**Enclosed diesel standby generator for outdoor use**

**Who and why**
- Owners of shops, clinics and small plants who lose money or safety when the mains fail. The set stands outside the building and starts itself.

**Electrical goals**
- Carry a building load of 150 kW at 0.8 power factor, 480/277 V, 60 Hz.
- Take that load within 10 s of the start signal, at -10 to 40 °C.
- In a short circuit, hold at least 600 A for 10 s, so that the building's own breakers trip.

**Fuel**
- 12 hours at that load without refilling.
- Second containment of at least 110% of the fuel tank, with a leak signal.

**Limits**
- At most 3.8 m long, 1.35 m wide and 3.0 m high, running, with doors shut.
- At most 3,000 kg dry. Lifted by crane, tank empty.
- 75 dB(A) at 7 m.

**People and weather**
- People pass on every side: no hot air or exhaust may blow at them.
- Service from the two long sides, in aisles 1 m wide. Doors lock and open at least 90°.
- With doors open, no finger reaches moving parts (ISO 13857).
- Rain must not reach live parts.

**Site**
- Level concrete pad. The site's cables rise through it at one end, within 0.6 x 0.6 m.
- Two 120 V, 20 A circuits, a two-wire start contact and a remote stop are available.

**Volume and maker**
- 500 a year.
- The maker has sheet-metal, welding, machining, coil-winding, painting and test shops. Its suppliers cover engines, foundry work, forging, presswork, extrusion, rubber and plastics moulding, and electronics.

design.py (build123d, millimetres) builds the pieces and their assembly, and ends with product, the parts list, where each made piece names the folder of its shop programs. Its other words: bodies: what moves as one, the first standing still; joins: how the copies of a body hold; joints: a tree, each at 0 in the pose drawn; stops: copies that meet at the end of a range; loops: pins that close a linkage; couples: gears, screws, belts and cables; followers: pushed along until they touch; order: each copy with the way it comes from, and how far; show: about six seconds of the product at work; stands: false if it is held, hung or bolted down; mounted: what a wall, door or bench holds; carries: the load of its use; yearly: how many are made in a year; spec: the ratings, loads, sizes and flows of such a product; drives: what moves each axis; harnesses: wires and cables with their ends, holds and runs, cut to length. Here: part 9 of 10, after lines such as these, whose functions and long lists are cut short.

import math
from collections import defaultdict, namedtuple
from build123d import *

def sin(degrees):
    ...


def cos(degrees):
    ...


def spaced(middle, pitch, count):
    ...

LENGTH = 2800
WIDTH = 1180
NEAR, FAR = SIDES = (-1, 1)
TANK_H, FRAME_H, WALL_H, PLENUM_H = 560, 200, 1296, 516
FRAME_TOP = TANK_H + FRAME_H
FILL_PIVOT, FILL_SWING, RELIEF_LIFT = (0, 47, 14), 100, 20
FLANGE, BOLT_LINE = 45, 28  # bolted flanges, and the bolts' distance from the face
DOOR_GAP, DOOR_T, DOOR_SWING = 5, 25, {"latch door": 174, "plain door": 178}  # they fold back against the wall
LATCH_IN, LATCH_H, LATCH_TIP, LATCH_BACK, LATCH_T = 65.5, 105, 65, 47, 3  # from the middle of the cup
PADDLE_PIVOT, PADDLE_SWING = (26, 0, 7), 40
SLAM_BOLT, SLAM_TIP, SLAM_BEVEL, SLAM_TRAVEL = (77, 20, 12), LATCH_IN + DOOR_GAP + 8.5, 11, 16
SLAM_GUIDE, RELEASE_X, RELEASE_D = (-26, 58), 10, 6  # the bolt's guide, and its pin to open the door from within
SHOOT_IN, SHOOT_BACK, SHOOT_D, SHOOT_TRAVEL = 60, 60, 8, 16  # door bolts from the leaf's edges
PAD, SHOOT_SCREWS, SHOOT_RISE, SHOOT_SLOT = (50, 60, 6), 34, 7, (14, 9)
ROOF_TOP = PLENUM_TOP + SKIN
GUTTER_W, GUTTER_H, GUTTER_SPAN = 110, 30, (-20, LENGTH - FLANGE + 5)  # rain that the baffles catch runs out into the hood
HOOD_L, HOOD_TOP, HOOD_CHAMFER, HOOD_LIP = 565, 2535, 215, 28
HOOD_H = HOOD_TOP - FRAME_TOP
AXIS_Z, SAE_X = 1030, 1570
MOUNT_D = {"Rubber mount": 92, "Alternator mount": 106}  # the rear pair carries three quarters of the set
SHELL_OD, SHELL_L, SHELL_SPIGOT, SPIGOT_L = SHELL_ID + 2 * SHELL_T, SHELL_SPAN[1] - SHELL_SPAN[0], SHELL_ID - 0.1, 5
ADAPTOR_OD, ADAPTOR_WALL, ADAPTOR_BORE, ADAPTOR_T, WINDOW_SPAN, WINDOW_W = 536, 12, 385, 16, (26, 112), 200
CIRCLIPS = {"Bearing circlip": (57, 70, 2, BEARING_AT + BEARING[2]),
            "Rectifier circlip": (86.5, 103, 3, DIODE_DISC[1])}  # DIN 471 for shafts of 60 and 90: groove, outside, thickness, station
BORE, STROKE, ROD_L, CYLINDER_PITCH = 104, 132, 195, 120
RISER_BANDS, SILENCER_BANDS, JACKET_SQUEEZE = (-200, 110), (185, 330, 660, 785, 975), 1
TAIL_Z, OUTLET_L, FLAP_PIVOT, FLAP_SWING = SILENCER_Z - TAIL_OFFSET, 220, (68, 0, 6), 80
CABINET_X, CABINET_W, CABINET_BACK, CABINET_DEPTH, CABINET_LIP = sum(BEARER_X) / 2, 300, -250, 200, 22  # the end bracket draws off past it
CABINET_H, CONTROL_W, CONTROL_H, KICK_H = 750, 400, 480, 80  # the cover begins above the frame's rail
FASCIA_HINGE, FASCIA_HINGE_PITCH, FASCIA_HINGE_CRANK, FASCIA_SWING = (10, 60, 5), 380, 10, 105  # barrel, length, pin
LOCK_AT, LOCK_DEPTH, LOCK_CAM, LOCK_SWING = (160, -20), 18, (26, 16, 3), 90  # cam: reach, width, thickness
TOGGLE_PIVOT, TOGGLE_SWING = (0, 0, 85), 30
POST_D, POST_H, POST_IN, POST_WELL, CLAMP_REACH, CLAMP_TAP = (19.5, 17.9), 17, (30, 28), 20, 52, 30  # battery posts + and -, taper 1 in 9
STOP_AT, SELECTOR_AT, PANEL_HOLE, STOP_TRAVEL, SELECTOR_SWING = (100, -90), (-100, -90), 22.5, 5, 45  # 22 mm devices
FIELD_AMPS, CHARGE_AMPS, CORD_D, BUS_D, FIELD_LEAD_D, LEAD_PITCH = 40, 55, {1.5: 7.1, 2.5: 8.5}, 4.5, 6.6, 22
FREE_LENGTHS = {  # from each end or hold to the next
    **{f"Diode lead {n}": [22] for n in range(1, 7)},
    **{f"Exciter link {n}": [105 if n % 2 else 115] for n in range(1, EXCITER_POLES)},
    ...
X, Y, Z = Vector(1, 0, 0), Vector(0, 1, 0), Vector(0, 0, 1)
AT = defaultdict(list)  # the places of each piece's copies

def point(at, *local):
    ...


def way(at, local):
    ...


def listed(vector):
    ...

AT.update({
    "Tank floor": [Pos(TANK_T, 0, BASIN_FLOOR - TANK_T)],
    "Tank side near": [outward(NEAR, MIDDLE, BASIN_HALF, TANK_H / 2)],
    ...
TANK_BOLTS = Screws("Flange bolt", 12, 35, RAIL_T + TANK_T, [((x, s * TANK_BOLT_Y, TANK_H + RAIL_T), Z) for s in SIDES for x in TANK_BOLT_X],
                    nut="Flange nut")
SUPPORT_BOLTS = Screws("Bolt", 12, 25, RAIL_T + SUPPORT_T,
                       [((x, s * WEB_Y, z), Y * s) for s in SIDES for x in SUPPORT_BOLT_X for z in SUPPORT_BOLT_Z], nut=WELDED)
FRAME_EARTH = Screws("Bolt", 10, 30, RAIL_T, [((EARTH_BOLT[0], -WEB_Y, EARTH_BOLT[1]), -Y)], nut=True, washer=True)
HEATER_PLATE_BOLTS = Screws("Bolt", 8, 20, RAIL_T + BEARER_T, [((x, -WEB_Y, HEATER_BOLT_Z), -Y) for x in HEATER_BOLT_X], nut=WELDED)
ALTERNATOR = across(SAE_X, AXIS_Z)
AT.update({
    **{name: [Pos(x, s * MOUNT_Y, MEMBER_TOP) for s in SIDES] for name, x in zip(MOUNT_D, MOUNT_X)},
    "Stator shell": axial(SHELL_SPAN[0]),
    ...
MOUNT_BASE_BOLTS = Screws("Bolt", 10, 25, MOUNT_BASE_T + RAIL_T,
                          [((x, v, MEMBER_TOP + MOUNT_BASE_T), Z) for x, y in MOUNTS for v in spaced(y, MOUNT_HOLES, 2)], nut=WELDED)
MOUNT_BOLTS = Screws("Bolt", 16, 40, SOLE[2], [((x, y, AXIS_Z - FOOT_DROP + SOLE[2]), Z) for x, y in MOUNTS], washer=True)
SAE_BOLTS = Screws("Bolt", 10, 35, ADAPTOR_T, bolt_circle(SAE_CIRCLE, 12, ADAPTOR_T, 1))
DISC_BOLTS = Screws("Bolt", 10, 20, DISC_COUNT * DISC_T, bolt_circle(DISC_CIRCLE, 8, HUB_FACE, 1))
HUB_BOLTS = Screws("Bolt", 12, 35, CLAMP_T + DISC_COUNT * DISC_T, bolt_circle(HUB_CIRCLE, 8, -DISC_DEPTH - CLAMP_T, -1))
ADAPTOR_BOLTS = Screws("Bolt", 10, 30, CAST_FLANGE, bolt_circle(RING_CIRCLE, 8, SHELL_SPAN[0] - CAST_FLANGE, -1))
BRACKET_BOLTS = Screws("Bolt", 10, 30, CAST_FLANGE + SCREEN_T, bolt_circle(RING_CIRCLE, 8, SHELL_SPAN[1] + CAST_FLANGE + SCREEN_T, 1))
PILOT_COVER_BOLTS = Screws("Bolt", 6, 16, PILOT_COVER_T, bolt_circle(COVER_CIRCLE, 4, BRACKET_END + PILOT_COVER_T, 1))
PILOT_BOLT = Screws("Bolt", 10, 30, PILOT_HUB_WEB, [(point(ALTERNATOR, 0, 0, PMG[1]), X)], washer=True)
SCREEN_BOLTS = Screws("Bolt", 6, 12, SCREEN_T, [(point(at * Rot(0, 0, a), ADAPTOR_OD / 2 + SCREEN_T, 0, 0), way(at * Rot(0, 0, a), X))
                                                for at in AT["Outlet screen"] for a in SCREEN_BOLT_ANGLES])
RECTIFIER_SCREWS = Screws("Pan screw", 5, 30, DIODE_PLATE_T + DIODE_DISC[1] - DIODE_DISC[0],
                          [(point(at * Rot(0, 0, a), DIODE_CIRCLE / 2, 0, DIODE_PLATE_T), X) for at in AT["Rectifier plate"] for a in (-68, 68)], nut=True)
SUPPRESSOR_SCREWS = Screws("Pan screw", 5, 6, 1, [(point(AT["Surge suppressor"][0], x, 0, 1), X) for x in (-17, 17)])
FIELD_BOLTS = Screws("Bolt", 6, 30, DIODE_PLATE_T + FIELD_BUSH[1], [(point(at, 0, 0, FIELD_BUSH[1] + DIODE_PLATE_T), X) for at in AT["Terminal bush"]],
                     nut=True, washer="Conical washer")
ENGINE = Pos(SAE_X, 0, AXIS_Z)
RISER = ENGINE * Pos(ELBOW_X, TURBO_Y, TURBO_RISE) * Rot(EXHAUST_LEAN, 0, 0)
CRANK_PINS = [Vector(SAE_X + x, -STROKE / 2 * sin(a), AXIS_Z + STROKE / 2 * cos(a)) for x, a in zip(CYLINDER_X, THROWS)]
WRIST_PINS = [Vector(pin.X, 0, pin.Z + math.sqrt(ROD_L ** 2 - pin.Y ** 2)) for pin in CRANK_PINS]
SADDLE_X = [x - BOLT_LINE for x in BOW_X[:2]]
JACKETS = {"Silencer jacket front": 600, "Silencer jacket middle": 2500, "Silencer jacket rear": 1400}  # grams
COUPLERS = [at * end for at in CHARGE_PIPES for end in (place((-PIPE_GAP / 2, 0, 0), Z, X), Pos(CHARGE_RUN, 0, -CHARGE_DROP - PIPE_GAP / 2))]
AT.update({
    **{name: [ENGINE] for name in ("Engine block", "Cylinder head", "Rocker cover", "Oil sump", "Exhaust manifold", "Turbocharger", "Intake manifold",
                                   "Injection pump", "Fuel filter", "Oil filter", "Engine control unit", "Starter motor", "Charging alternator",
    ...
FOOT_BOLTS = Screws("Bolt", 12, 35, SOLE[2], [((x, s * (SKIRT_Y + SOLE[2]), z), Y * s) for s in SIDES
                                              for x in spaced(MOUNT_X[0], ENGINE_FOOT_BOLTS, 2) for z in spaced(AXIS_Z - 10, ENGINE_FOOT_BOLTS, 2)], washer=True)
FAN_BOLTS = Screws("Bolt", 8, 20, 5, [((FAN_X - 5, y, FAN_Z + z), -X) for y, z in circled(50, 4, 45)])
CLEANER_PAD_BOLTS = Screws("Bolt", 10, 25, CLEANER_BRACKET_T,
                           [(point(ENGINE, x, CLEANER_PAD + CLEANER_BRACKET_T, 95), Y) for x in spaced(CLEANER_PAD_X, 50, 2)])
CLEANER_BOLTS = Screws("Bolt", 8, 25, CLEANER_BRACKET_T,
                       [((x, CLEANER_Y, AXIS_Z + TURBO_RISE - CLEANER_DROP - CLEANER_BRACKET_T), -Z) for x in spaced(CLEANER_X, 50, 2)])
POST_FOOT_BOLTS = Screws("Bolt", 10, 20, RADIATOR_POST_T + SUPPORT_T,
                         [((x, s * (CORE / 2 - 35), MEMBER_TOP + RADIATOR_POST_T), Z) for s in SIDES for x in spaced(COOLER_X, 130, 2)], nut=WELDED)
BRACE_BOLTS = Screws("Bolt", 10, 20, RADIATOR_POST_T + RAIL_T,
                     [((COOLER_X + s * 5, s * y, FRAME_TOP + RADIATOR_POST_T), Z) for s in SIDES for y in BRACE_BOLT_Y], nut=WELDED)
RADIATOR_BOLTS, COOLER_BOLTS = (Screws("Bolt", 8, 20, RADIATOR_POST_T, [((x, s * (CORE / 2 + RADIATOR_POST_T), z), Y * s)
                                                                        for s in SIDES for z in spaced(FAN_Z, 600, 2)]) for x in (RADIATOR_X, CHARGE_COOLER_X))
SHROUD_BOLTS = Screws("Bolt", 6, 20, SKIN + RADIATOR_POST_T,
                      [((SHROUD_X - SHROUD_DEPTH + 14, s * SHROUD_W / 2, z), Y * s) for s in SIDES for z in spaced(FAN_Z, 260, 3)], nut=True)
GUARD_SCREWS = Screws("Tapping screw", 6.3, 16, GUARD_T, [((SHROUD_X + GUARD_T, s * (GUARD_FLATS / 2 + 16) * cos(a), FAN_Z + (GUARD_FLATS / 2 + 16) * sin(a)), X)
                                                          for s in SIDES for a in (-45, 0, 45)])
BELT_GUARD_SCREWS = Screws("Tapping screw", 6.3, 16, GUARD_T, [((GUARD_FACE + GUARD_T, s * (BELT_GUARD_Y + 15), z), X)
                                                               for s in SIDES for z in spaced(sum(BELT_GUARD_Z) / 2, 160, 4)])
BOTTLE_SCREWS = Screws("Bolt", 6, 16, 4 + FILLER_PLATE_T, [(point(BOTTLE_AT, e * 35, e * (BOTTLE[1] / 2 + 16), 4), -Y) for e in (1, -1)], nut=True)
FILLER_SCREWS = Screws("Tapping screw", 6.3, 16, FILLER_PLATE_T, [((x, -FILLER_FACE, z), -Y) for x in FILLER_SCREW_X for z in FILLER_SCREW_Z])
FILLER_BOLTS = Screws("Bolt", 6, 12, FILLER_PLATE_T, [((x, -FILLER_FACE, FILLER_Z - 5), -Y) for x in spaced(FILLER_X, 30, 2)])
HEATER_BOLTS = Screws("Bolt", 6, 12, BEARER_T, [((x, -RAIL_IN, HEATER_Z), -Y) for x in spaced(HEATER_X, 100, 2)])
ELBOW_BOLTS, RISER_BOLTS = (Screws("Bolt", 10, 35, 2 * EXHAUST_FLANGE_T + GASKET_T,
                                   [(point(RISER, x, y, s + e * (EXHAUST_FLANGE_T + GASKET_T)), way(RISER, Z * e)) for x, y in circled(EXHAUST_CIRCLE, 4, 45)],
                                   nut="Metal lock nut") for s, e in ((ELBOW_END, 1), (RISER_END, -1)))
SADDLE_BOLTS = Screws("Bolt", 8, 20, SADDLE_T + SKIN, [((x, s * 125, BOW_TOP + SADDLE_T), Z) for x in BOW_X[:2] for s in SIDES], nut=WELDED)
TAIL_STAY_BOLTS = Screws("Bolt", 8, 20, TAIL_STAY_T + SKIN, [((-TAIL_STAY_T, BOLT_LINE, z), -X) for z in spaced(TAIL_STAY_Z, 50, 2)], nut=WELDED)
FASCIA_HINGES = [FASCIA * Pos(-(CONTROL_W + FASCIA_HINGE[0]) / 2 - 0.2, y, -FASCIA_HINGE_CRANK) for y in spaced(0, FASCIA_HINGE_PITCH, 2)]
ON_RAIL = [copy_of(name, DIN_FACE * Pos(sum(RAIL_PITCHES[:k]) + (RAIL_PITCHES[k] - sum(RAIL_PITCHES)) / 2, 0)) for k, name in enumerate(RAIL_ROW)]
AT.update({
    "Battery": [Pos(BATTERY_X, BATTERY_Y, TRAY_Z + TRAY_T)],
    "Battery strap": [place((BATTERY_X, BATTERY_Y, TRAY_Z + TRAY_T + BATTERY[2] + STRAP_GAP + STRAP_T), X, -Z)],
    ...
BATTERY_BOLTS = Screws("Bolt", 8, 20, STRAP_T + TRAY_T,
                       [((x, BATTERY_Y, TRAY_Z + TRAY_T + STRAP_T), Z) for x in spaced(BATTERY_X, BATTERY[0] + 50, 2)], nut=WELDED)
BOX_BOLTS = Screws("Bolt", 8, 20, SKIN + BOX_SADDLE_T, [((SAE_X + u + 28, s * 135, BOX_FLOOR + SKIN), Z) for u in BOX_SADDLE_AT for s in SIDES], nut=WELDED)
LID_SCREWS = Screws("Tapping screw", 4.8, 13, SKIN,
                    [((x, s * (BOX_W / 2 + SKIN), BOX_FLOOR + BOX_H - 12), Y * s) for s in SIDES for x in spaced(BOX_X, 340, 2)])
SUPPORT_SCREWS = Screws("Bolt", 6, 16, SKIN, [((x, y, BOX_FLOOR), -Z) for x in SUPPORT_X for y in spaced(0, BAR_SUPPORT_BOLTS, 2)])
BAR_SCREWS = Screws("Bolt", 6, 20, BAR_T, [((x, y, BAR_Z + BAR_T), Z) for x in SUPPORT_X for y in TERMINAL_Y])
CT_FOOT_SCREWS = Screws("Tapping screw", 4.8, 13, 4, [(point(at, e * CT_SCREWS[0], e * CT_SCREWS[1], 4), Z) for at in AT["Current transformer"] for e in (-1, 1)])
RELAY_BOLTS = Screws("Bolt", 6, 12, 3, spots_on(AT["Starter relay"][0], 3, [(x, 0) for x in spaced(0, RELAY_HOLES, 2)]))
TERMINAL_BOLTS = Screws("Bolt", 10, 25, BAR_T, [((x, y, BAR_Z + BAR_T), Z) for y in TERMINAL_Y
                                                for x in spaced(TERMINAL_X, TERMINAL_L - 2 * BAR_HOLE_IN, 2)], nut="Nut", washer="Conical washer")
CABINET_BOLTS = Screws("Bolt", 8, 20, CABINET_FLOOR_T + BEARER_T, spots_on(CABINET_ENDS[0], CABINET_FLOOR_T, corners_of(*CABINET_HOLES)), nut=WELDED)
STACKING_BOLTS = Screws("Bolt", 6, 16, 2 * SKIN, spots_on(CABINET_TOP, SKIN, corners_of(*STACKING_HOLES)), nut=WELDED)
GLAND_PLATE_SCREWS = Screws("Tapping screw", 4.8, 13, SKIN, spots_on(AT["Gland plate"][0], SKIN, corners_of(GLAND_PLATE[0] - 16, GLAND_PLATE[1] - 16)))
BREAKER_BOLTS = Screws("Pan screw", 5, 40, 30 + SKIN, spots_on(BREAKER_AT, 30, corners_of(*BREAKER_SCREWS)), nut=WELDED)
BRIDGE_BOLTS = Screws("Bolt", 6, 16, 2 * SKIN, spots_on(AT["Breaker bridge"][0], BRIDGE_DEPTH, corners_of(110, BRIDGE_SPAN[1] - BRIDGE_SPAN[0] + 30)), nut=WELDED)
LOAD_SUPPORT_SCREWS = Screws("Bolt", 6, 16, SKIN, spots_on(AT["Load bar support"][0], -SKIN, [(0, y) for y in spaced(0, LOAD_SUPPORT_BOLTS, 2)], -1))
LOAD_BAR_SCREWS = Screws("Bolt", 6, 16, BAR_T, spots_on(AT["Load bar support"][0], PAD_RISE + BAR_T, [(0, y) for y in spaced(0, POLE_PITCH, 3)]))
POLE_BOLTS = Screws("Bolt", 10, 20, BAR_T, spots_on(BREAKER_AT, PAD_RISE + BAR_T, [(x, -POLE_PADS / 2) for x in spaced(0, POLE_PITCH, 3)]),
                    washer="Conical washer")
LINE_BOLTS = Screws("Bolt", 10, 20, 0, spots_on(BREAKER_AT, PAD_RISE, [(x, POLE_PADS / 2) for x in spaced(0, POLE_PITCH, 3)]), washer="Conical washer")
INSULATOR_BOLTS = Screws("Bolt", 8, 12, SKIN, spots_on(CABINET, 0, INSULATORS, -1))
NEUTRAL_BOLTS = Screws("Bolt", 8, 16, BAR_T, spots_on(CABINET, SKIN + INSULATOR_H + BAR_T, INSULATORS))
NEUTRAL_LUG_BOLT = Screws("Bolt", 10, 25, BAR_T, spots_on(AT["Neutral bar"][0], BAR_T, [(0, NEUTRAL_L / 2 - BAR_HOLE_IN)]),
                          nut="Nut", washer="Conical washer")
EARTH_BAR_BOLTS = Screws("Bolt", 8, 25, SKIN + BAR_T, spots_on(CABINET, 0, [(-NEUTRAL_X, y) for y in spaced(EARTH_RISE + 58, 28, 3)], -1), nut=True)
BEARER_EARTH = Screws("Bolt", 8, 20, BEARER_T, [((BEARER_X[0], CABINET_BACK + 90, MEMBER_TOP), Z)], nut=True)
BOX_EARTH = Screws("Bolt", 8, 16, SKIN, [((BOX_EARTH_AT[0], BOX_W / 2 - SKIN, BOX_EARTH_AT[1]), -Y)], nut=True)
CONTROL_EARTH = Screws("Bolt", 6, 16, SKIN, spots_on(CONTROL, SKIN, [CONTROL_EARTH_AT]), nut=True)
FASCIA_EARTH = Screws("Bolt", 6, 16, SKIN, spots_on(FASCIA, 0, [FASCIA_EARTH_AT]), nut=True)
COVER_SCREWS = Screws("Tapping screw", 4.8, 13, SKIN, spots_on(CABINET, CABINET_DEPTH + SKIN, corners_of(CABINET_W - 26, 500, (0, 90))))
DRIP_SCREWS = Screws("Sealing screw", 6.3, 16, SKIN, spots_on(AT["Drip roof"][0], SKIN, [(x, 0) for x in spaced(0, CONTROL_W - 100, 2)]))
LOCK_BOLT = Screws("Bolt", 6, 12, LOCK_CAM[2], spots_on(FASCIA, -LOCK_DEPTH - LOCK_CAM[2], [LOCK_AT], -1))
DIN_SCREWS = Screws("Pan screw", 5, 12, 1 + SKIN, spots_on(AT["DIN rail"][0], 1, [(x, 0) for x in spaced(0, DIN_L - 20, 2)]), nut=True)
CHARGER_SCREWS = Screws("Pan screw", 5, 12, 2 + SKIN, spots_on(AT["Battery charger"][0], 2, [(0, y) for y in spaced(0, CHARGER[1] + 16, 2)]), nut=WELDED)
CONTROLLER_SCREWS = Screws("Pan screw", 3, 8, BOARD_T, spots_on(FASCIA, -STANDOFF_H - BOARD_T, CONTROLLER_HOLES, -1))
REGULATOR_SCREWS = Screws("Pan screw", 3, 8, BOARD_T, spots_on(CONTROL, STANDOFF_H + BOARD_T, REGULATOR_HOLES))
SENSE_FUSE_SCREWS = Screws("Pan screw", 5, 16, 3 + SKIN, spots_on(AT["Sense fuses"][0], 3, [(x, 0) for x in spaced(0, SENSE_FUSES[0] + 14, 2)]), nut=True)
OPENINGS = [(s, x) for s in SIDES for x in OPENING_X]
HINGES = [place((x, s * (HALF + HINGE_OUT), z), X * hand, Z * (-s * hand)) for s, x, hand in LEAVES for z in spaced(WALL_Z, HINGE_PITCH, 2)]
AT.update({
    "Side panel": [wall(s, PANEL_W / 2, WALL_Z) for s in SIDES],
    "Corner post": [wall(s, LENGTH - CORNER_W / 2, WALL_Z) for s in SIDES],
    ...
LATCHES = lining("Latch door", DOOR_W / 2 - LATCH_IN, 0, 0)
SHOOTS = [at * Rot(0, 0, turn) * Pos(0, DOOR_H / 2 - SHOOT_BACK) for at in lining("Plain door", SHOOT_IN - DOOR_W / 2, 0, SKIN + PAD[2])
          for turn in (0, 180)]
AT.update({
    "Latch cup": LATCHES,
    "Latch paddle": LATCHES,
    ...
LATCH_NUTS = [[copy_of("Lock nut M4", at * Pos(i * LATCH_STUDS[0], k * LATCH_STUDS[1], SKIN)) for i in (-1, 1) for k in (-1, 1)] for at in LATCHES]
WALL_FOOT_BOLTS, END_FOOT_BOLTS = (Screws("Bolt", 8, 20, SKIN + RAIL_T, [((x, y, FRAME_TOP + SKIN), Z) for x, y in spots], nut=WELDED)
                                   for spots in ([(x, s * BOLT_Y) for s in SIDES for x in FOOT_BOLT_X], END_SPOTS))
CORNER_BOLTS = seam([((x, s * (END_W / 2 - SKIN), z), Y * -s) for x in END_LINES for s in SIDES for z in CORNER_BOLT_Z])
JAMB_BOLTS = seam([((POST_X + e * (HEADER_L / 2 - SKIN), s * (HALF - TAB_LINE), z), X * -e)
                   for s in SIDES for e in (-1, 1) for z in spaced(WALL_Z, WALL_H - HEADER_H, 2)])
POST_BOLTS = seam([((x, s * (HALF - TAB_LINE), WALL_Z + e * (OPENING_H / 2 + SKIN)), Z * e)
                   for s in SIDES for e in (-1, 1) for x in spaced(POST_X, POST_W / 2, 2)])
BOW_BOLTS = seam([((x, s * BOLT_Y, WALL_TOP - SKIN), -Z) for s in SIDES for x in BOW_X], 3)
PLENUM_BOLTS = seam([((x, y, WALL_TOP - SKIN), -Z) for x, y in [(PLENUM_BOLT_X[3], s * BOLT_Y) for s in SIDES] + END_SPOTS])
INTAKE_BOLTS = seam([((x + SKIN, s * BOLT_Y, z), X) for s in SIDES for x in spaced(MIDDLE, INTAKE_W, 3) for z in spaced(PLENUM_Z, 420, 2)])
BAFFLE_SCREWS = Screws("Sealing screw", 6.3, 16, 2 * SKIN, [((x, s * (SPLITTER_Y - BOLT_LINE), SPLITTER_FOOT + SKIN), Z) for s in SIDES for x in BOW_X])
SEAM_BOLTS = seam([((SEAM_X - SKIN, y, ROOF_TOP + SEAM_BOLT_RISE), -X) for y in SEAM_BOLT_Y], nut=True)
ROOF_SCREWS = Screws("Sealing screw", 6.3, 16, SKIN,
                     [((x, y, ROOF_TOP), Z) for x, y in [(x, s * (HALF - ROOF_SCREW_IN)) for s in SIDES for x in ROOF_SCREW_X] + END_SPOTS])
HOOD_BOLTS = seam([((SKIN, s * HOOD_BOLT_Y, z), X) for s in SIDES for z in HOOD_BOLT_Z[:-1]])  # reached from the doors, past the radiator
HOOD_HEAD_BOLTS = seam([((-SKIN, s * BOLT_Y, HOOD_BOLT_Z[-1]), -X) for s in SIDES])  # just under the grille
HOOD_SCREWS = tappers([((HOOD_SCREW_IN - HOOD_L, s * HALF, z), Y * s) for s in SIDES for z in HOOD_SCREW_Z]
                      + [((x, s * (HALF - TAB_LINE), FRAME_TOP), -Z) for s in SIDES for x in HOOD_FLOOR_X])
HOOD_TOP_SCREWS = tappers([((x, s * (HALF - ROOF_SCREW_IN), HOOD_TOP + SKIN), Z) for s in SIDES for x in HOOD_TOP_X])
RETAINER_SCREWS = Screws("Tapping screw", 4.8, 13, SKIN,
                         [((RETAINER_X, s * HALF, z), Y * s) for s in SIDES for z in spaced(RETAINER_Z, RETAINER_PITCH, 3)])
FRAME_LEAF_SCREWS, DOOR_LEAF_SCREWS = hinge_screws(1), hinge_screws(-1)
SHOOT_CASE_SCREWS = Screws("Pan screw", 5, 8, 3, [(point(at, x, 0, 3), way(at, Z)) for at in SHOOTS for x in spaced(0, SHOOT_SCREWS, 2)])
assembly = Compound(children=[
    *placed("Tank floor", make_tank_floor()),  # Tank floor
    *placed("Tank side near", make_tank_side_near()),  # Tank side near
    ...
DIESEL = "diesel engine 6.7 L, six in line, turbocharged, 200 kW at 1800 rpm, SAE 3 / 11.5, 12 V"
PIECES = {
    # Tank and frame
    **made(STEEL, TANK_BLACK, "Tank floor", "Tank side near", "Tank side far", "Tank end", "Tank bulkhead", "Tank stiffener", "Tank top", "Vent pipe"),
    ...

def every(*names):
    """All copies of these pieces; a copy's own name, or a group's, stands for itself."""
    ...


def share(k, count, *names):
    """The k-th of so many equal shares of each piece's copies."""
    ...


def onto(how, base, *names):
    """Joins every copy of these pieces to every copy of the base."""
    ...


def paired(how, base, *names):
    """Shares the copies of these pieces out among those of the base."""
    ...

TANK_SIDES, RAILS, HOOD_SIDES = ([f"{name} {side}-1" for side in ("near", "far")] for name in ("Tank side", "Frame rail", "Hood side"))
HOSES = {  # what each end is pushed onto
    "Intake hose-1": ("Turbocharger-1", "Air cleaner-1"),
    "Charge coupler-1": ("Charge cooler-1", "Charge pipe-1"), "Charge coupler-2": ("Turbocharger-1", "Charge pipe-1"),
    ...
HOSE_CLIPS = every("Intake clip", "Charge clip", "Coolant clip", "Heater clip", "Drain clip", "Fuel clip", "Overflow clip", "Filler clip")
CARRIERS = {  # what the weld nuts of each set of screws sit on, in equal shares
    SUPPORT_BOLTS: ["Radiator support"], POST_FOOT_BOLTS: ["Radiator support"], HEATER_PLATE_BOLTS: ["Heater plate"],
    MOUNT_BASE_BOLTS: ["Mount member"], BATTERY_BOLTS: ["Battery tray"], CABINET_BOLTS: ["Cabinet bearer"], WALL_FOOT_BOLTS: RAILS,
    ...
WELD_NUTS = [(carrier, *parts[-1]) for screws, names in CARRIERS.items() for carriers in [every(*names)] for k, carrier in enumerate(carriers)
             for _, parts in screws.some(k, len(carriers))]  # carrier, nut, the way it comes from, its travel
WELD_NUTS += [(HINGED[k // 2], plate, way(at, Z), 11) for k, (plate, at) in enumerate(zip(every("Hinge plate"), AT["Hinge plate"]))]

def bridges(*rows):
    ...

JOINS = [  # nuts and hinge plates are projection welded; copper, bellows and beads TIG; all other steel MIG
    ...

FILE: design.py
    *onto("snap", "Rotor shaft", *CIRCLIPS),
    *onto("weld", "Damper plate", "Damper bar"),
    *onto("glue", "Rotor core", "Damper plate", "Pole wrap", "Coil wedge"),
    *paired("glue", "Field coil", "Pole wrap", "Coil wedge"),
    *onto("glue", "Exciter armature", "Armature winding"),
    *onto("glue", "Pilot hub", "Pilot magnet"),

    # Engine, cooling and exhaust
    *paired("weld", "Engine foot", "Foot gusset"),
    *paired("weld", "Radiator post", "Radiator brace"),
    *paired("weld", "Charge pipe", "Hose bead"),
    *[join for k, (copy, stubs) in enumerate(HOSES.items()) for join in onto("clamp", copy, *stubs, *HOSE_CLIPS[2 * k:2 * k + 2])],
    *onto("weld", "Exhaust bellows", "Exhaust flange-1", "Bellows collar"),
    *onto("weld", "Exhaust riser", "Bellows collar", "Exhaust flange-2"),
    *onto("weld", "Silencer inlet", "Exhaust flange-3"),
    *onto("weld", "Silencer shell", "Silencer inlet", "Silencer end", "Silencer baffle", "Silencer saddle"),
    *[[tube, plate, "weld"] for tube, plate in zip(every("Silencer outlet", "Silencer tube"), every("Silencer baffle"))],
    *onto("clamp", "Tail clamp", "Silencer outlet", "Tail pipe"),
    *onto("weld", "Tail pipe", "Tail stay"),
    *onto("clamp", "Tail pipe", "Rain cap collar"),
    *onto("clamp", "Riser jacket", "Exhaust riser", "Silencer inlet", "Riser band"),
    *onto("clamp", "Exhaust manifold", "Manifold jacket"),  # the blankets are drawn tight by their lacing wire
    *onto("clamp", "Bellows jacket", "Exhaust flange-1", "Exhaust riser"),
    *onto("clamp", "Silencer shell", *JACKETS),
    *[[band, every(*JACKETS)[sum(x > saddle for saddle in SADDLE_X)], "clamp"] for band, x in zip(every("Silencer band"), SILENCER_BANDS)],

    # Electrics
    *onto("clamp", "Battery", "Plus clamp", "Minus clamp"),
    *onto("glue", "Battery strap", "Battery pad"),
    *onto("glue", "Terminal box", "Lead sleeve"),
    *onto("weld", "Breaker cabinet", "Cabinet floor", "Cabinet partition-1", *bridges("side", "back")),
    *onto("weld", "Cabinet floor", "Cable box"),
    *onto("press", "Breaker case", "Phase barrier"),
    *onto("weld", "Control box", "Control box top", "Control box floor", "Fascia hinge pin", *bridges("upper", "middle", "lower")),
    *onto("weld", "Control fascia", "Fascia hinge socket", *bridges("fascia")),
    *onto("press", "Control fascia", *share(0, 2, "Board standoff")),
    *onto("press", "Control box", *share(1, 2, "Board standoff")),
    *onto("glue", "Control fascia", "Display window"),
    *[[seal, end, "glue"] for seal, end in zip(every("Cover seal", "Fascia seal"), every("Cabinet floor", "Cabinet partition", "Control box floor", "Control box top"))],
    *onto("snap", "Cabinet partition-1", "Partition grommet"),
    *onto("snap", "DIN rail", *ON_RAIL),

    # Enclosure
    *[join for panel, foam in (("Side panel", "Side"), ("Rear wall", "Rear"), ("Intake panel", "Intake")) for join in paired("glue", panel, f"{foam} liner")],
    *[join for panel in ("Latch door", "Plain door", "Plenum rear", "Front baffle", "Rear baffle", "Front roof", "Rear roof", "Hood front")
      for join in paired("glue", panel, f"{panel} liner")],
    *[[foam, side, "glue"] for foam, side in zip(every("Hood side liner"), HOOD_SIDES)],
    *onto("glue", "Hood front", "Hood seal", "Rain valve"),
    *paired("weld", "Plain door", "Door bolt pad"),
    *paired("glue", "Plain door", "Meeting seal"),
    *[[seal, f"{ledge}-{k + 1}", "glue"] for k, level in enumerate((("Sill", "Header"), ("Header", "Sill")))
      for seal, ledge in zip(share(k, 2, "Door seal", "Jamb seal"), (*level, *level, "Side panel", "Centre post", "Centre post", "Corner post"))],
    *onto("glue", "Front wall", "Radiator seal"),
    *paired("glue", "Plenum gutter", "Front baffle", "Rear baffle"),
    *onto("glue", "Rear roof", "Vent boot"),
    *onto("glue", "Seam cap", "Front roof", "Rear roof"),
]


# ==================== What moves ====================

BODIES, JOINTS, STOPS, LOOPS, FOLLOWERS = {"frame": ["Tank floor-1"]}, [], [], [], []


def joint(name, kind, copies, at, axis, span=None, on="frame", stops=None, **more):
    """A body on a joint of its own name; stops: the two copies that meet at both ends of its range."""
    BODIES[name] = copies
    JOINTS.append({"name": name, "type": kind, "on": on, "moves": name, "at": listed(at), "axis": listed(axis), **({"range": span} if span else {}), **more})
    STOPS.extend({"joint": name, "at": end, "between": stops} for end in (span if stops else ()))


def unit_joint(name, kind, fixed, moving, k, pivot, axis, span, **more):
    """The joint inside the k-th copy of a bought unit, in the coordinates of its fixed part."""
    at, pair = AT[fixed][k], [every(fixed)[k], every(moving)[k]]
    joint(name, kind, pair[1:], point(at, *pivot), way(at, axis), span, **{"holds_by": pair, "stops": pair if kind == "slide" else None, **more})


joint("crankshaft", "hinge", every(
    "Crankshaft", "Coupling disc", "Disc clamp ring", "Drive hub", "Drive key", "Alternator fan", "Rotor shaft", "Core key", "Rotor core", "Damper plate",
    "Damper bar", "Pole wrap", "Field coil", "Coil wedge", "Rectifier disc", "Rectifier plate", "Forward diode", "Reverse diode", "Surge suppressor",
    "Terminal bush", "Exciter armature", "Armature winding", "Bearing inner ring", *CIRCLIPS, "Pilot hub", "Pilot magnet",
    *[copy for screws in (DISC_BOLTS, HUB_BOLTS, RECTIFIER_SCREWS, SUPPRESSOR_SCREWS, FIELD_BOLTS, PILOT_BOLT) for copy in screws.copies()]), ENGINE.position, X)
for n, (pin, wrist) in enumerate(zip(CRANK_PINS, WRIST_PINS), 1):
    joint(f"rod {n}", "hinge", [f"Connecting rod-{n}"], pin, X, on="crankshaft")
    joint(f"piston {n}", "slide", [f"Piston-{n}"], wrist, Z, listed(spaced(AXIS_Z + ROD_L - wrist.Z, STROKE, 2)))
    LOOPS.append({"between": [f"rod {n}", f"piston {n}"], "at": listed(wrist), "axis": listed(X)})
joint("fan", "hinge", every("Fan pulley", "Radiator fan", *FAN_BOLTS.copies()), AT["Fan pulley"][0].position, X)
joint("charging pulley", "hinge", every("Charging pulley"), AT["Charging pulley"][0].position, X)

DOORWAYS = range(len(OPENINGS))
for k in DOORWAYS:
    latch, plain, paddle, slam = (f"{name} {k + 1}" for name in ("latch door", "plain door", "paddle", "latch bolt"))
    shoots = {f"door bolt {n + 1}": n for n in (2 * k, 2 * k + 1)}
    leaves = {
        "latch door": ([*share(k, 4, "Latch door", "Latch door liner", "Latch cup"), *LATCH_NUTS[k]], {paddle: PADDLE_SWING}),
        "plain door": ([*share(k, 4, "Plain door", "Plain door liner", "Meeting seal", "Door bolt pad", "Door bolt case"), *SHOOT_CASE_SCREWS.copies(k, 4)],
                       {paddle: PADDLE_SWING, latch: 90, **dict.fromkeys(shoots, SHOOT_TRAVEL)}),
    }
    for n, (kind, (copies, after)) in enumerate(leaves.items(), 2 * k):
        joint(f"{kind} {k + 1}", "hinge", [*copies, *share(n, 8, "Hinge door leaf"), *share(8 + n, 16, "Hinge plate"), *DOOR_LEAF_SCREWS.copies(n, 8)],
              HINGES[2 * n].position, way(HINGES[2 * n], Z), [0, DOOR_SWING[kind]], after=after, holds_by="hand")
    unit_joint(paddle, "hinge", "Latch cup", "Latch paddle", k, PADDLE_PIVOT, -Y, [0, PADDLE_SWING], on=latch)
    unit_joint(slam, "slide", "Latch cup", "Latch bolt", k, (SLAM_GUIDE[1], 0, DOOR_T + SLAM_BOLT[2] / 2), -X, [0, SLAM_TRAVEL], on=latch)
    FOLLOWERS.append({"joint": slam, "between": share(k, 4, "Latch bolt", "Latch paddle"), "toward": -1})
    for name, n in shoots.items():
        unit_joint(name, "slide", "Door bolt case", "Door bolt pin", n, (0, 0, SHOOT_RISE), -Y, [0, SHOOT_TRAVEL], on=plain)

unit_joint("rain flap", "hinge", "Rain cap collar", "Rain cap flap", 0, FLAP_PIVOT, Y, [0, FLAP_SWING], holds_by="load")
unit_joint("fill lid", "hinge", "Fill cap collar", "Fill cap lid", 0, FILL_PIVOT, -X, [0, FILL_SWING], holds_by="hand")
for k, room in enumerate(("tank", "basin")):
    unit_joint(f"{room} vent lid", "slide", "Emergency vent body", "Emergency vent lid", k, (0, 0, 35), Z, [0, RELIEF_LIFT], holds_by="load")
unit_joint("breaker toggle", "hinge", "Breaker case", "Breaker toggle", 0, TOGGLE_PIVOT, X, [0, TOGGLE_SWING])
joint("fascia", "hinge", every(
    "Control fascia", "Fascia hinge socket", "Cam lock body", "Cam lock nut", "Controller board", "Display window", "Stop button body", "Selector body",
    "Contact block", *bridges("fascia"), *share(0, 2, "Board standoff"), *CONTROLLER_SCREWS.copies(), *FASCIA_EARTH.copies()),
    FASCIA_HINGES[0].position, -Z, [0, FASCIA_SWING], holds_by="hand",
    after={"paddle 2": PADDLE_SWING, "latch door 2": 90, "door bolt 3": SHOOT_TRAVEL, "door bolt 4": SHOOT_TRAVEL, "plain door 2": 90, "cam lock": LOCK_SWING})
joint("cam lock", "hinge", every("Cam lock insert", "Cam lock tongue", *LOCK_BOLT.copies()), AT["Cam lock body"][0].position, Y, [0, LOCK_SWING], on="fascia",
      holds_by=every("Cam lock body", "Cam lock insert"))
unit_joint("stop button", "slide", "Stop button body", "Stop button head", 0, (0, 0, 0), -Z, [0, STOP_TRAVEL], on="fascia", stops=None)  # its stops lie inside it
unit_joint("selector", "hinge", "Selector body", "Selector knob", 0, (0, 0, 0), -Z, [-SELECTOR_SWING, SELECTOR_SWING], on="fascia")


# ==================== Order of assembly ====================

def put(names, *moves, **more):
    """One step; the moves lead from the place outward."""
    return {"put": every(*([names] if isinstance(names, str) else names)), **({"path": [listed(move) for move in moves]} if moves else {}), **more}


def singly(names, *moves):
    return [put(copy, *moves) for copy in every(*([names] if isinstance(names, str) else names))]


def group(name, steps, *moves):
    """Built aside, and then put in as one."""
    return [{"group": name, "steps": steps}, put(f"@{name}", *moves)]


def fasten(*sets, part=(0, 1), heads=None, nuts=None):
    """The steps for these sets of screws, or one part of them; heads and nuts give the further moves for a spot that lies under cover."""
    steps = []
    for screws in sets:
        alike = defaultdict(list)
        for spot, parts in screws.some(*part):
            for turn, (copy, out, travel) in enumerate(parts[:-1] if screws.welded else parts):
                further = heads if out.dot(way(spot, Z)) > 0 else nuts
                moves = [out * travel, *(further(spot.position) if further else ())]
                alike[turn, *[tuple(listed(move)) for move in moves]].append(copy)
        steps += [put(copies, *moves) for (_, *moves), copies in sorted(alike.items(), key=lambda item: item[0][0])]
    return steps


def nuts_on(*names, further=None):
    """The steps that weld these pieces' nuts on; further gives the moves after the first for those that lie in a fold."""
    alike, carriers = defaultdict(list), every(*names)
    for carrier, nut, out, travel in WELD_NUTS:
        if carrier in carriers:
            alike[tuple(listed(out * travel))].append(nut)
    return [put(nuts, move, *(further(Vector(move)) if further else ())) for move, nuts in alike.items()]


def nutted(names, *moves, further=None):
    """Each of these pieces gets its weld nuts aside, and is then put in."""
    return [step for copy in every(*names) for step in group(f"{copy.lower()} with nuts", [put(copy), *nuts_on(copy, further=further)], *moves)]


def then(*moves):
    return lambda at: moves


def outboard(reach, *moves):
    return lambda at: [Y * reach * math.copysign(1, at.Y), *moves]


def by_the_roof(at):
    return outboard(-35, X * (40 if at.X < LENGTH - FLANGE else -40), Z * (ROOF_TOP - FRAME_TOP))(at)


def by_the_riser(at):
    return [X * math.copysign(30, at.X - RISER.position.X), way(RISER, Y) * 250, Z * 700]


def by_a_window(at):
    """Between the adaptor's floor and the fan to the nearest window."""
    local = (ALTERNATOR.inverse() * Pos(at)).position
    radial, bearing = Vector(local.X, local.Y), math.degrees(math.atan2(local.Y, local.X)) // 60 * 60 + 30
    lifted = [X * 2, way(ALTERNATOR, radial.normalized()) * 23, X * 10] if radial.length > ADAPTOR_BORE / 2 else [X * 64]
    return [*lifted, way(ALTERNATOR, Vector(cos(bearing), sin(bearing))) * 200]


def lined(panel, foam, inward, *moves):
    return group(f"lined {panel.lower()}", [put(panel), *nuts_on(panel), put(foam, inward * 100)], *moves)


def tank_steps():
    return [
        put("Tank floor"), put(["Tank spacer", "Tank bulkhead"], Z * 50),
        *[put(copies, Y * s * 100) for k, s in enumerate(SIDES) for copies in (TANK_SIDES[k], share(k, 2, "Tank stiffener"))],
        put("Tank end-1", X * -50), put("Tank end-2", X * 50),
        *group("inner tank", [
            put("Inner tank shell"), put(["Inner tank end", "Tank baffle"], Z * TANK_H),
            *group("deck", [put("Tank top"), put(["Fill neck", "Relief neck", "Vent neck", "Sender boss", "Fuel boss", *bridges("deck")], Z * 30),
                            put("Dip tube", Z * -30)], Z * TANK_H)], Z * TANK_H),
        put(["Level gauge", "Leak switch"], Z * 600), put(["Vent union", "Hose tail"], Z * 30), put(["Fill cap collar", "Fill cap lid"], Z * 30),
        *[put(share(k, 2, "Emergency vent body", "Emergency vent lid"), Z * 30) for k in (0, 1)],
    ]


def frame_steps():
    return [
        put("Frame rail far"), *nutted(["Mount member", "Cabinet bearer", "Battery tray"], Y * -50), put("Frame rail near", Y * -50),
        *[put(share(k, 4, "Lifting gusset"), X * (-400, 400)[k % 2]) for k in range(4)],
        *[put(share(k, 2, "Lifting plate"), Y * s * 100) for k, s in enumerate(SIDES)],
        *[step for rail, s in zip(RAILS, SIDES) for step in nuts_on(rail, further=then(Z * -80, Y * s * 100))],
        *nutted(["Frame end-1"], X * -100), *nutted(["Frame end-2"], X * 100), put(bridges("rail"), Y * 30),
        *group("heater", [put("Heater plate"), *nuts_on("Heater plate"), put("Coolant heater", Y * 30), *fasten(HEATER_BOLTS)], Y * 150, Z * 200),
        *fasten(HEATER_PLATE_BOLTS), *nutted(["Radiator support"], Z * FRAME_H, further=then(Z * -150)), put(list(MOUNT_D), Z * 100),
        *[step for k, s in enumerate(SIDES, 1) for step in group(f"post {k}", [put(f"Radiator post-{k}"), put(f"Radiator brace-{k}", Y * s * 50)], Z * 100)],
        put("Drain cock", Y * 150), put("Drain cock nut", Y * -60),
        *fasten(SUPPORT_BOLTS, MOUNT_BASE_BOLTS, POST_FOOT_BOLTS, BRACE_BOLTS, FRAME_EARTH, BEARER_EARTH),
    ]


def rotor_steps():
    return [
        put("Rotor shaft"), put(["Core key", "Drive key"], Y * 30),
        *group("poles", [put("Rotor core"), put("Damper plate-1", X * -20), put("Damper plate-2", X * 20), put("Damper bar", X * 300),
                         put("Pole wrap", in_place="wound"), put("Field coil", in_place="wound"), put("Coil wedge", X * 350)], X * 650),
        *group("rectifier", [put("Rectifier disc"), put("Rectifier plate", X * 20), put(["Forward diode", "Reverse diode", "Surge suppressor"], X * 30),
                             put("Terminal bush", X * -30), *fasten(RECTIFIER_SCREWS, SUPPRESSOR_SCREWS, FIELD_BOLTS)], X * 300),
        put("Rectifier circlip", X * 250),
        *group("armature", [put("Exciter armature"), put("Armature winding", in_place="wound")], X * 200),
        put(["Bearing inner ring", "Bearing outer ring"], X * 100), put("Bearing circlip", X * 60),
        put("Alternator fan", X * -200), put("Drive hub", X * -100), *singly(["Coupling disc", "Disc clamp ring"], X * -30), *fasten(HUB_BOLTS),
    ]


def alternator_steps():
    return [
        put("Stator shell"), put(["Stator ring-1", "Air baffle"], X * -50), put("Stator ring-2", X * 50), put("Lifting lug", Z * 150),
        *nutted(["Box saddle"], Z * 150), put("Stator cradle", Z * -150), put("Stator sole", Z * -30),
        *group("wound stator", [put("Stator core"), put("Slot liner", X * 320), put("Stator winding", in_place="wound"), put("Slot wedge", X * 400)],
               X * SHELL_L), *[put(copy, way(at, -Z) * 30) for copy, at in zip(every("Core pin"), AT["Core pin"])],
        *group("rotor", rotor_steps(), X * -800),
        *group("bracket", [put("End bracket"), put("Bearing O-ring", X * 150),
                           *group("exciter field", [put("Exciter stator"), put("Exciter coil", in_place="wound")], X * -150)], X * 250),
        put("Inlet screen", X * 250), *fasten(BRACKET_BOLTS),
        *group("pilot rotor", [put("Pilot hub"), put("Pilot magnet", X * 40)], X * 80), *fasten(PILOT_BOLT),
        *group("wound pilot", [put("Pilot stator"), put("Pilot winding", in_place="wound")], X * 100),
        put(every("Cord gland")[:2], Z * 30), put("Pilot cover", X * 30), put("Adaptor", X * -220), *fasten(PILOT_COVER_BOLTS, ADAPTOR_BOLTS),
    ]


def generating_set_steps():
    return [
        put([name for name, piece in PIECES.items() if piece.get("bought") == DIESEL]), put("Fan belt", in_place="threaded"),
        *[step for k, s in enumerate(SIDES, 1) for step in group(f"foot {k}", [put(f"Engine foot-{k}"), put(f"Foot gusset-{k}", Y * s * 200)], Y * s * 100)],
        put("Radiator fan", X * -50), put("Starter relay", Y * 50), *fasten(FOOT_BOLTS, FAN_BOLTS, RELAY_BOLTS),
        *group("alternator", alternator_steps(), X * 100), *fasten(SAE_BOLTS, DISC_BOLTS, heads=by_a_window),
        put("Outlet screen-1", Y * 300), put("Outlet screen-2", Y * -300), *fasten(SCREEN_BOLTS),
        put("Cleaner bracket", Y * 50), put("Air cleaner", Z * 100), *fasten(CLEANER_PAD_BOLTS, CLEANER_BOLTS),
    ]

def plant_steps():
    up = way(RISER, Z)
    return [
        put("Radiator", X * -300), put("Charge cooler", X * 200), put("Fan shroud", X * 250), *fasten(RADIATOR_BOLTS, COOLER_BOLTS, SHROUD_BOLTS),
        *group("generating set", generating_set_steps(), Z * 3, X * 70, Z * 1300), *fasten(MOUNT_BOLTS, heads=outboard(100, Z * 700)),
        *[put(copy, way(at, X) * 100, X * 52, way(at, X) * 500) for copy, at in zip(every("Fan guard"), AT["Fan guard"])],
        *fasten(GUARD_SCREWS, heads=outboard(300)),
        put("Belt guard apron", X * 20, Y * 900), put("Belt guard near", Y * -500), put("Belt guard far", Y * 500), *fasten(BELT_GUARD_SCREWS),
        *[step for k in (0, 1) for step in group(f"beaded pipe {k + 1}", [
            put(share(k, 2, "Charge pipe")), *[put(f"Hose bead-{n + 1}", way(COUPLERS[n], -Z) * 20) for n in (2 * k, 2 * k + 1)]], Z * 100)],
        *group("filler", [put("Filler bracket"), put("Filler neck", Y * 50), put("Filler hose", X * -50), put("Overflow bottle", Y * -50),
                          *fasten(FILLER_BOLTS, BOTTLE_SCREWS)], X * 40, Y * -200), *fasten(FILLER_SCREWS),
        # Hoses are bent and pushed onto their stubs, and the hump hoses go on with their pipe
        put([copy for copy in HOSES if copy != "Filler hose-1"], in_place="threaded"), put(HOSE_CLIPS, in_place="opened"),
        put("Exhaust gasket-1", up * 30),
        *group("riser", [put("Exhaust flange-1"), *singly(["Exhaust bellows", "Bellows collar", "Exhaust riser", "Exhaust flange-2"], up * 30)], up * 100),
        *fasten(ELBOW_BOLTS, heads=by_the_riser, nuts=by_the_riser),
    ]


def glands_in(kind, *numbers):
    """Glands that face one way, and their nuts."""
    out, skipped = way(AT[kind][numbers[0] - 1], Z), len(AT[kind]) - len(AT[f"{kind} nut"])
    return [put([f"{kind}-{n}" for n in numbers], out * 20), put([f"{kind} nut-{n - skipped}" for n in numbers], out * -20)]


def terminal_steps():
    return [
        put("Terminal box"), *glands_in("Power gland", 1, 2, 3, 4), *glands_in("Control gland", 1), *fasten(BOX_EARTH),
        put("Bar support", Z * 200), *fasten(SUPPORT_SCREWS),
        *[step for k in range(4) for step in group(f"terminal {k + 1}", [
            put(f"Terminal bar-{k + 1}"), *singly(every("Current transformer")[k:k + 1], X * 150), *fasten(TERMINAL_BOLTS, part=(k, 4))], Z * 200)],
        *fasten(CT_FOOT_SCREWS, heads=then(Z * 200)), *fasten(BAR_SCREWS), put("Sense fuses", Z * 200), *fasten(SENSE_FUSE_SCREWS),
    ]


def cabinet_steps():
    front = Y * -300
    return [
        *group("power cabinet", [
            put("Breaker cabinet"), *singly(["Cabinet floor", "Cable box"], Z * -120), *nutted(["Cabinet partition"], Z * 40),
            put(bridges("side"), X * -20), put(bridges("back"), Y * 20),
            *glands_in("Power gland", 5, 6, 7, 8), put("Gland plate", Z * 270, front), *fasten(GLAND_PLATE_SCREWS, heads=then(Z * 270, front)),
            put(["Bar insulator", "Earth bar"], front), put("Neutral bar", front), *fasten(INSULATOR_BOLTS, EARTH_BAR_BOLTS, NEUTRAL_BOLTS),
            *fasten(NEUTRAL_LUG_BOLT, nuts=then(X * -40, front)),
            *group("breaker", [
                put("Breaker bridge"), *nuts_on("Breaker bridge"), put(["Breaker case", "Breaker toggle"], Y * -30), put("Load bar support", Y * -30),
                *fasten(LOAD_SUPPORT_SCREWS), put("Load bar", Y * -100), *fasten(BREAKER_BOLTS, POLE_BOLTS, LINE_BOLTS, LOAD_BAR_SCREWS, heads=then(Y * -100)),
                *[put(every("Phase barrier")[k::2], Z * e * 30) for k, e in enumerate((-1, 1))]], front), *fasten(BRIDGE_BOLTS)], Z * 1300),
        *group("control cabinet", [
            put("Control box"), *nuts_on("Control box"), put("Control box top", Z * 40), put("Control box floor", Z * -40),
            put("Fascia hinge pin", X * -30), put(bridges("upper", "middle", "lower"), front), put(share(1, 2, "Board standoff"), Y * 30)], Z * 500),
        *fasten(CABINET_BOLTS, heads=lambda at: [Z * 10, X * math.copysign(20, CABINET_X - at.X), Z * 100, front]),
        *fasten(STACKING_BOLTS, heads=then(Z * 30, front), nuts=then(Z * -20, front)), put("Partition grommet", Z * 40, front),
        put(["Control gland-2", "Cord gland-3", "Cord gland-4"], Y * 20), put("Cord gland nut", front),
        put("Control gland nut-2", Y * -60, X * 40, front),
        put(["Control gland-3", "Heater gland"], X * -20), put(["Control gland nut-3", "Heater gland nut"], X * 60, front),
        put(["DIN rail", "Battery charger", "Regulator board"], front), *fasten(DIN_SCREWS, CHARGER_SCREWS, REGULATOR_SCREWS, CONTROL_EARTH),
        put(ON_RAIL[::2], front), put(ON_RAIL[1::2], front), put(["Cover seal", "Fascia seal"], Y * -20),
        *group("fitted fascia", [
            put("Control fascia"), put(bridges("fascia"), Y * 20), put([*share(0, 2, "Board standoff"), "Fascia hinge socket", "Display window"], Y * -30),
            put("Controller board", Y * 30), *fasten(CONTROLLER_SCREWS, FASCIA_EARTH), put(["Stop button body", "Stop button head"], Y * -30),
            put(["Selector body", "Selector knob"], Y * -30), put(["Cam lock body", "Cam lock insert"], Y * -30),
            *singly(["Contact block", "Cam lock nut", "Cam lock tongue"], Y * 30), *fasten(LOCK_BOLT)],
            Z * FASCIA_HINGE[1] / 2, X * (CONTROL_W / 2 - CABINET_LIP - LOCK_AT[0] - LOCK_CAM[0] - 0.5), front),
        put("Breaker cover", Y * -60), put(["Drip roof", "Terminal lid"], Z * 50), *fasten(COVER_SCREWS, DRIP_SCREWS, LID_SCREWS),
    ]


def door_steps(k):
    """A pair of doors. The latch is swung in bolt first; the shoot bolts go on when the leaf hangs."""
    out = Y * OPENINGS[k][0]

    def hung(name, n, steps):
        hinges = [put(share(h, len(HINGES), "Hinge frame leaf", "Hinge door leaf"), out * 20) for h in (2 * n, 2 * n + 1)]
        return [*group(f"{name.lower()} {k + 1}", [put(share(k, 4, name)), *nuts_on(*share(k, 4, name)), *steps, *hinges, *fasten(DOOR_LEAF_SCREWS, part=(n, 8)),
                                                   put(share(k, 4, f"{name} liner"), out * -50)], out * 100), *fasten(FRAME_LEAF_SCREWS, part=(n, 8))]

    swing = {"at": listed(point(LATCHES[k], LATCH_BACK, 0)), "axis": listed(way(LATCHES[k], -Y)), "angle": 90}
    return [
        *hung("Latch door", 2 * k, [put(share(k, 4, "Latch cup", "Latch paddle", "Latch bolt"), out * 60, turn=swing), put(LATCH_NUTS[k], out * -40)]),
        *hung("Plain door", 2 * k + 1, [put(share(k, 4, "Door bolt pad"), out * -40), put(share(k, 4, "Meeting seal"), X * -20)]),
        *[put(share(n, 8, "Door bolt case", "Door bolt pin"), way(SHOOTS[n], Y) * -32, out * -60) for n in (2 * k, 2 * k + 1)],
        *fasten(SHOOT_CASE_SCREWS, part=(k, 4)),
    ]


def wall_steps(k):
    out = Y * SIDES[k]

    def clear_of_folds(move):
        return [move.normalized() * 100, out * -100] if move.X else []

    return group(("near wall", "far wall")[k], [
        put(share(k, 2, "Sill")), *nutted(share(k, 2, "Centre post"), Z * 50, further=then(out * -100)), put(share(k, 2, "Header"), Z * 50),
        *nutted(share(k, 2, "Side panel"), X * -50, further=clear_of_folds), *nutted(share(k, 2, "Corner post"), X * 50),
        *fasten(JAMB_BOLTS, POST_BOLTS, part=(k, 2), heads=outboard(-100)),
        *[put(share(k, 2, name), out * 60) for name in ("Door seal", "Jamb seal")], put(share(k, 2, "Side liner"), out * -46, X * 30, out * -100),
        *door_steps(2 * k), *door_steps(2 * k + 1)], out * 300)


def silencer_steps():
    down = way(RISER, -Z)
    return [
        put("Silencer shell"),
        *[step for n, tube, e in ((2, "Silencer tube-1", -1), (1, "Silencer outlet", -1), (3, "Silencer tube-2", 1))
          for step in group(f"chamber {n}", [put(f"Silencer baffle-{n}"), put(tube, X * -200)], X * e * 500)],
        put("Silencer end", X * 30), *singly(["Silencer inlet", "Exhaust flange-3"], down * 50), put("Silencer saddle", Z * -100),
        put("Tail clamp", X * -50),
    ]


def hood_steps():
    return [
        put("Hood front"), put("Hood front liner", X * 100), put("Hood seal", X * 30), put("Rain valve", Z * -50),
        *[step for k, s in enumerate(SIDES) for step in group(f"hood side {k + 1}", [
            put(HOOD_SIDES[k]), *nuts_on(HOOD_SIDES[k], further=then(Y * s * -60)),
            *singly(share(k, 2, "Hood side liner", "Liner retainer"), Y * s * -60), *fasten(RETAINER_SCREWS, part=(k, 2))], Y * s * 100)],
        *fasten(HOOD_SCREWS),
    ]


def enclosure_steps():
    return [
        *group("sealed front wall", [put("Front wall"), *singly("Radiator seal", X * 60)], X * -150),
        put("Rear wall", X * 100),
        *fasten(END_FOOT_BOLTS, part=(0, 2), heads=then(X * 260, Y * WIDTH)),
        *fasten(END_FOOT_BOLTS, part=(1, 2), heads=then(X * -50, Y * WIDTH)),
        *wall_steps(0), *wall_steps(1), *fasten(WALL_FOOT_BOLTS, heads=outboard(-35, Z * WALL_H)),
        *fasten(CORNER_BOLTS, heads=by_the_roof), put("Rear liner", X * -60, Z * WALL_H),
        *group("plenum", [
            put("Intake panel-1"), *nuts_on("Intake panel-1"), *nutted(["Intake panel-2"], X * 50),
            *nutted(["Plenum bow", *share(1, 2, "Intake panel")], Y * 100), *nutted(["Plenum front"], X * -50),
            *lined("Plenum rear", "Plenum rear liner", -X * 2, X * 50), *fasten(INTAKE_BOLTS),
            *[put(share(k, 2, "Intake liner"), Y * s * -100, Z * PLENUM_H) for k, s in enumerate(SIDES)]], Z * 200),
        *fasten(BOW_BOLTS, PLENUM_BOLTS, heads=by_the_roof, nuts=by_the_roof), put("Exhaust gasket-2", Z * 700),
        *group("silencer", silencer_steps(), Z * 700), *fasten(RISER_BOLTS, heads=by_the_riser, nuts=by_the_riser),
        *fasten(SADDLE_BOLTS, heads=outboard(100, Z * PLENUM_H), nuts=outboard(100, X * 40, Z * PLENUM_H)),
        put(["Manifold jacket", "Turbine jacket", "Bellows jacket"], in_place="tied"), put(["Riser jacket", *JACKETS], in_place="tied"),
        put(["Riser band", "Silencer band"], in_place="opened"),
        put("Vent pipe", Z * 2100), put("Plenum gutter", X * -LENGTH), put(["Front baffle", "Rear baffle"], Z * PLENUM_H),
        *fasten(BAFFLE_SCREWS, heads=lambda at: [Z * GUTTER_H, *by_the_roof(at)]), put(["Front baffle liner", "Rear baffle liner"], Z * PLENUM_H),
        *group("tail", [put("Tail pipe"), put("Tail stay", X * 50)], X * -150), *fasten(TAIL_STAY_BOLTS),
        *group("hood", hood_steps(), X * -HOOD_L), *fasten(HOOD_HEAD_BOLTS, heads=outboard(-45, Z * 200)),
        *fasten(HOOD_BOLTS, heads=lambda at: [X * 50, *outboard(-25, Z * HOOD_H)(at)]),
        put("Hood grille", Z * 100), *fasten(HOOD_TOP_SCREWS), put(["Rain cap collar", "Rain cap flap"], Z * 50),
        *lined("Front roof", "Front roof liner", -Z, Z * 100), *lined("Rear roof", "Rear roof liner", -Z, Z * 150),
        *fasten(ROOF_SCREWS, SEAM_BOLTS), put("Seam cap", Z * 30), *singly(["Vent boot", "Vent cap"], Z * 100),
    ]


ORDER = [
    *tank_steps(), *group("base frame", frame_steps(), Z * 400), *fasten(TANK_BOLTS, heads=outboard(100), nuts=outboard(100)), *plant_steps(),
    put("Battery", Z * 195, Y * 400), *group("hold-down", [put("Battery strap"), put("Battery pad", Z * -20, Y * 50)], Z * 195, Y * 400),
    *fasten(BATTERY_BOLTS, heads=then(Z * 180, Y * 300)), put(["Plus clamp", "Minus clamp"], Z * 40, Y * 400),
    *group("terminals", terminal_steps(), Z * 600), *fasten(BOX_BOLTS), put("Lead sleeve", Z * 250),
    *cabinet_steps(), *enclosure_steps(),
]


# ==================== Wiring ====================
# Supplies, and what they feed:
#   480/277 V, 263 A   stator winding: stator leads, terminal bars with three transformers, main cables, 300 A breaker, load bars;
#                      sense taps, 2 A fuses and the Metering harness bring voltages and currents to the controller
#   180 V, 180 Hz      pilot winding: Pilot cable, regulator, Exciter cable, eight exciter coils in series (45 V, 2 A; 4.6 A for 10 s in a
#                      short circuit); the controller pulses the regulator
#   40 A on the rotor  exciter armature: diode leads, rectifier, field leads, four coils in series. In both fields the coils are wound alike,
#                      and linked start to start and finish to finish, so that the poles alternate
#   12 V, 100 Ah       battery: Starter cable and Battery return (600 A for seconds); the belt-driven alternator charges it with 55 A.
#                      The starter relay feeds the solenoid from the starter's stud (60 A to pull in, 10 A to hold).
#                      The battery's 20 A tap feeds the fuse block by the Engine harness: 4 A controller, 10 A run relay and engine control unit,
#                      6 A start relay and the starter relay's coil. The same harness brings the engine's bus, the level gauge and the leak switch;
#                      the Panel harness the selector and the stop button, which breaks the feed of both relay coils
#   120 V              the site's two shore circuits: 16 A fuse, Heater link, Heater cord (12.5 A); 4 A fuse, Charger link, Charger cord (1.5 A)
#   Earth              earth bar: neutral, frame, control box and its fascia, and across the mounts to alternator, terminal box and engine;
#                      the paint is masked off under each lug and under the bar
# The site's shore circuits end at the fuse holders and the first terminal strip, its start contact at ways 5 and 6 of the third.
# Its stop button outside the enclosure takes the place of the Stop link.

HARNESSES = []
TOP, BOTTOM = 1, -1
PHASES = {"L1": "brown", "L2": "orange", "L3": "yellow", "N": "grey"}
BRAIDED, WRAPPED = {"cover": "braid"}, {"cover": "spiral"}


def harness(name, after, ends, runs, wires=(), holds=None, cables=()):
    """A run names its ends and holds in turn, with the points that it is led by, and last its cover."""
    lengths, laid = iter(FREE_LENGTHS[name]), []
    for run in runs:
        stops, cover = (run[:-1], run[-1]) if isinstance(run[-1], dict) else (run, {})
        via = [item for stop in stops[:-1] for item in ((stop, next(lengths)) if isinstance(stop, str) else (listed(stop),))]
        laid.append({"via": [*via, stops[-1]], **cover})
    HARNESSES.append({"name": name, "after": after, "ends": ends, "holds": holds or {}, "runs": laid, "wires": wires, "cables": cables})


def lead(name, after, net, size, amps, start, finish, *via, **holds):
    """A single wire."""
    harness(name, after, {"from": start, "to": finish}, [["from", *(via or holds), "to"]], [[net, "from.1", "to.1", size, amps]], holds)


def sheathed(mm2, cores):
    return {"kind": f"{len(cores)}x{mm2} cable", "d": CORD_D[mm2], "from": "from", "to": "to", "cores": cores}


def cord(name, after, mm2, cores, start, finish, *via, **holds):
    """A sheathed cable."""
    harness(name, after, {"from": start, "to": finish}, [["from", *(via or holds), "to"]], holds=holds, cables=[sheathed(mm2, cores)])


def engine_bus(start, high, finish, far_high):
    """SAE J1939's screened twisted pair; CANL takes the pin after CANH."""
    return {"kind": "2x0.5 screened twisted pair cable", "d": BUS_D, "from": start, "to": finish,
            "cores": [[net, str(high + k), str(far_high + k), colour, 0.1] for k, (net, colour) in enumerate((("CANH", "yellow"), ("CANL", "green")))]}


def end_on(copy, by, at, out, row=None):
    return {"on": copy, "by": by, "at": listed(at), "out": listed(out.normalized()), **({} if row is None else {"row": listed(row)})}


def lug(screws, k, out, under_nut=False):
    """A ring lug on the k-th of a set of screws."""
    at = screws.spots[k]
    screw = next(copy for copy, _, travel in screws.parts[k] if travel > screws.length)
    return end_on(screw, f"ring M{screws.d}", point(at, 0, 0, -screws.grip * under_nut), out, way(at, -Z if under_nut else Z))


def post_lug(name, out, tap=False):
    return end_on(f"{name}-1", "ring M6" if tap else "ring M10", point(AT[name][0], 0, -CLAMP_REACH - CLAMP_TAP * tap, POST_H), out, Z)


def ferrules(copy, mouths, out):
    return {**end_on(copy, "ferrule", sum(mouths.values(), Vector()) / len(mouths), out), "pins": {str(n): listed(at) for n, at in mouths.items()}}
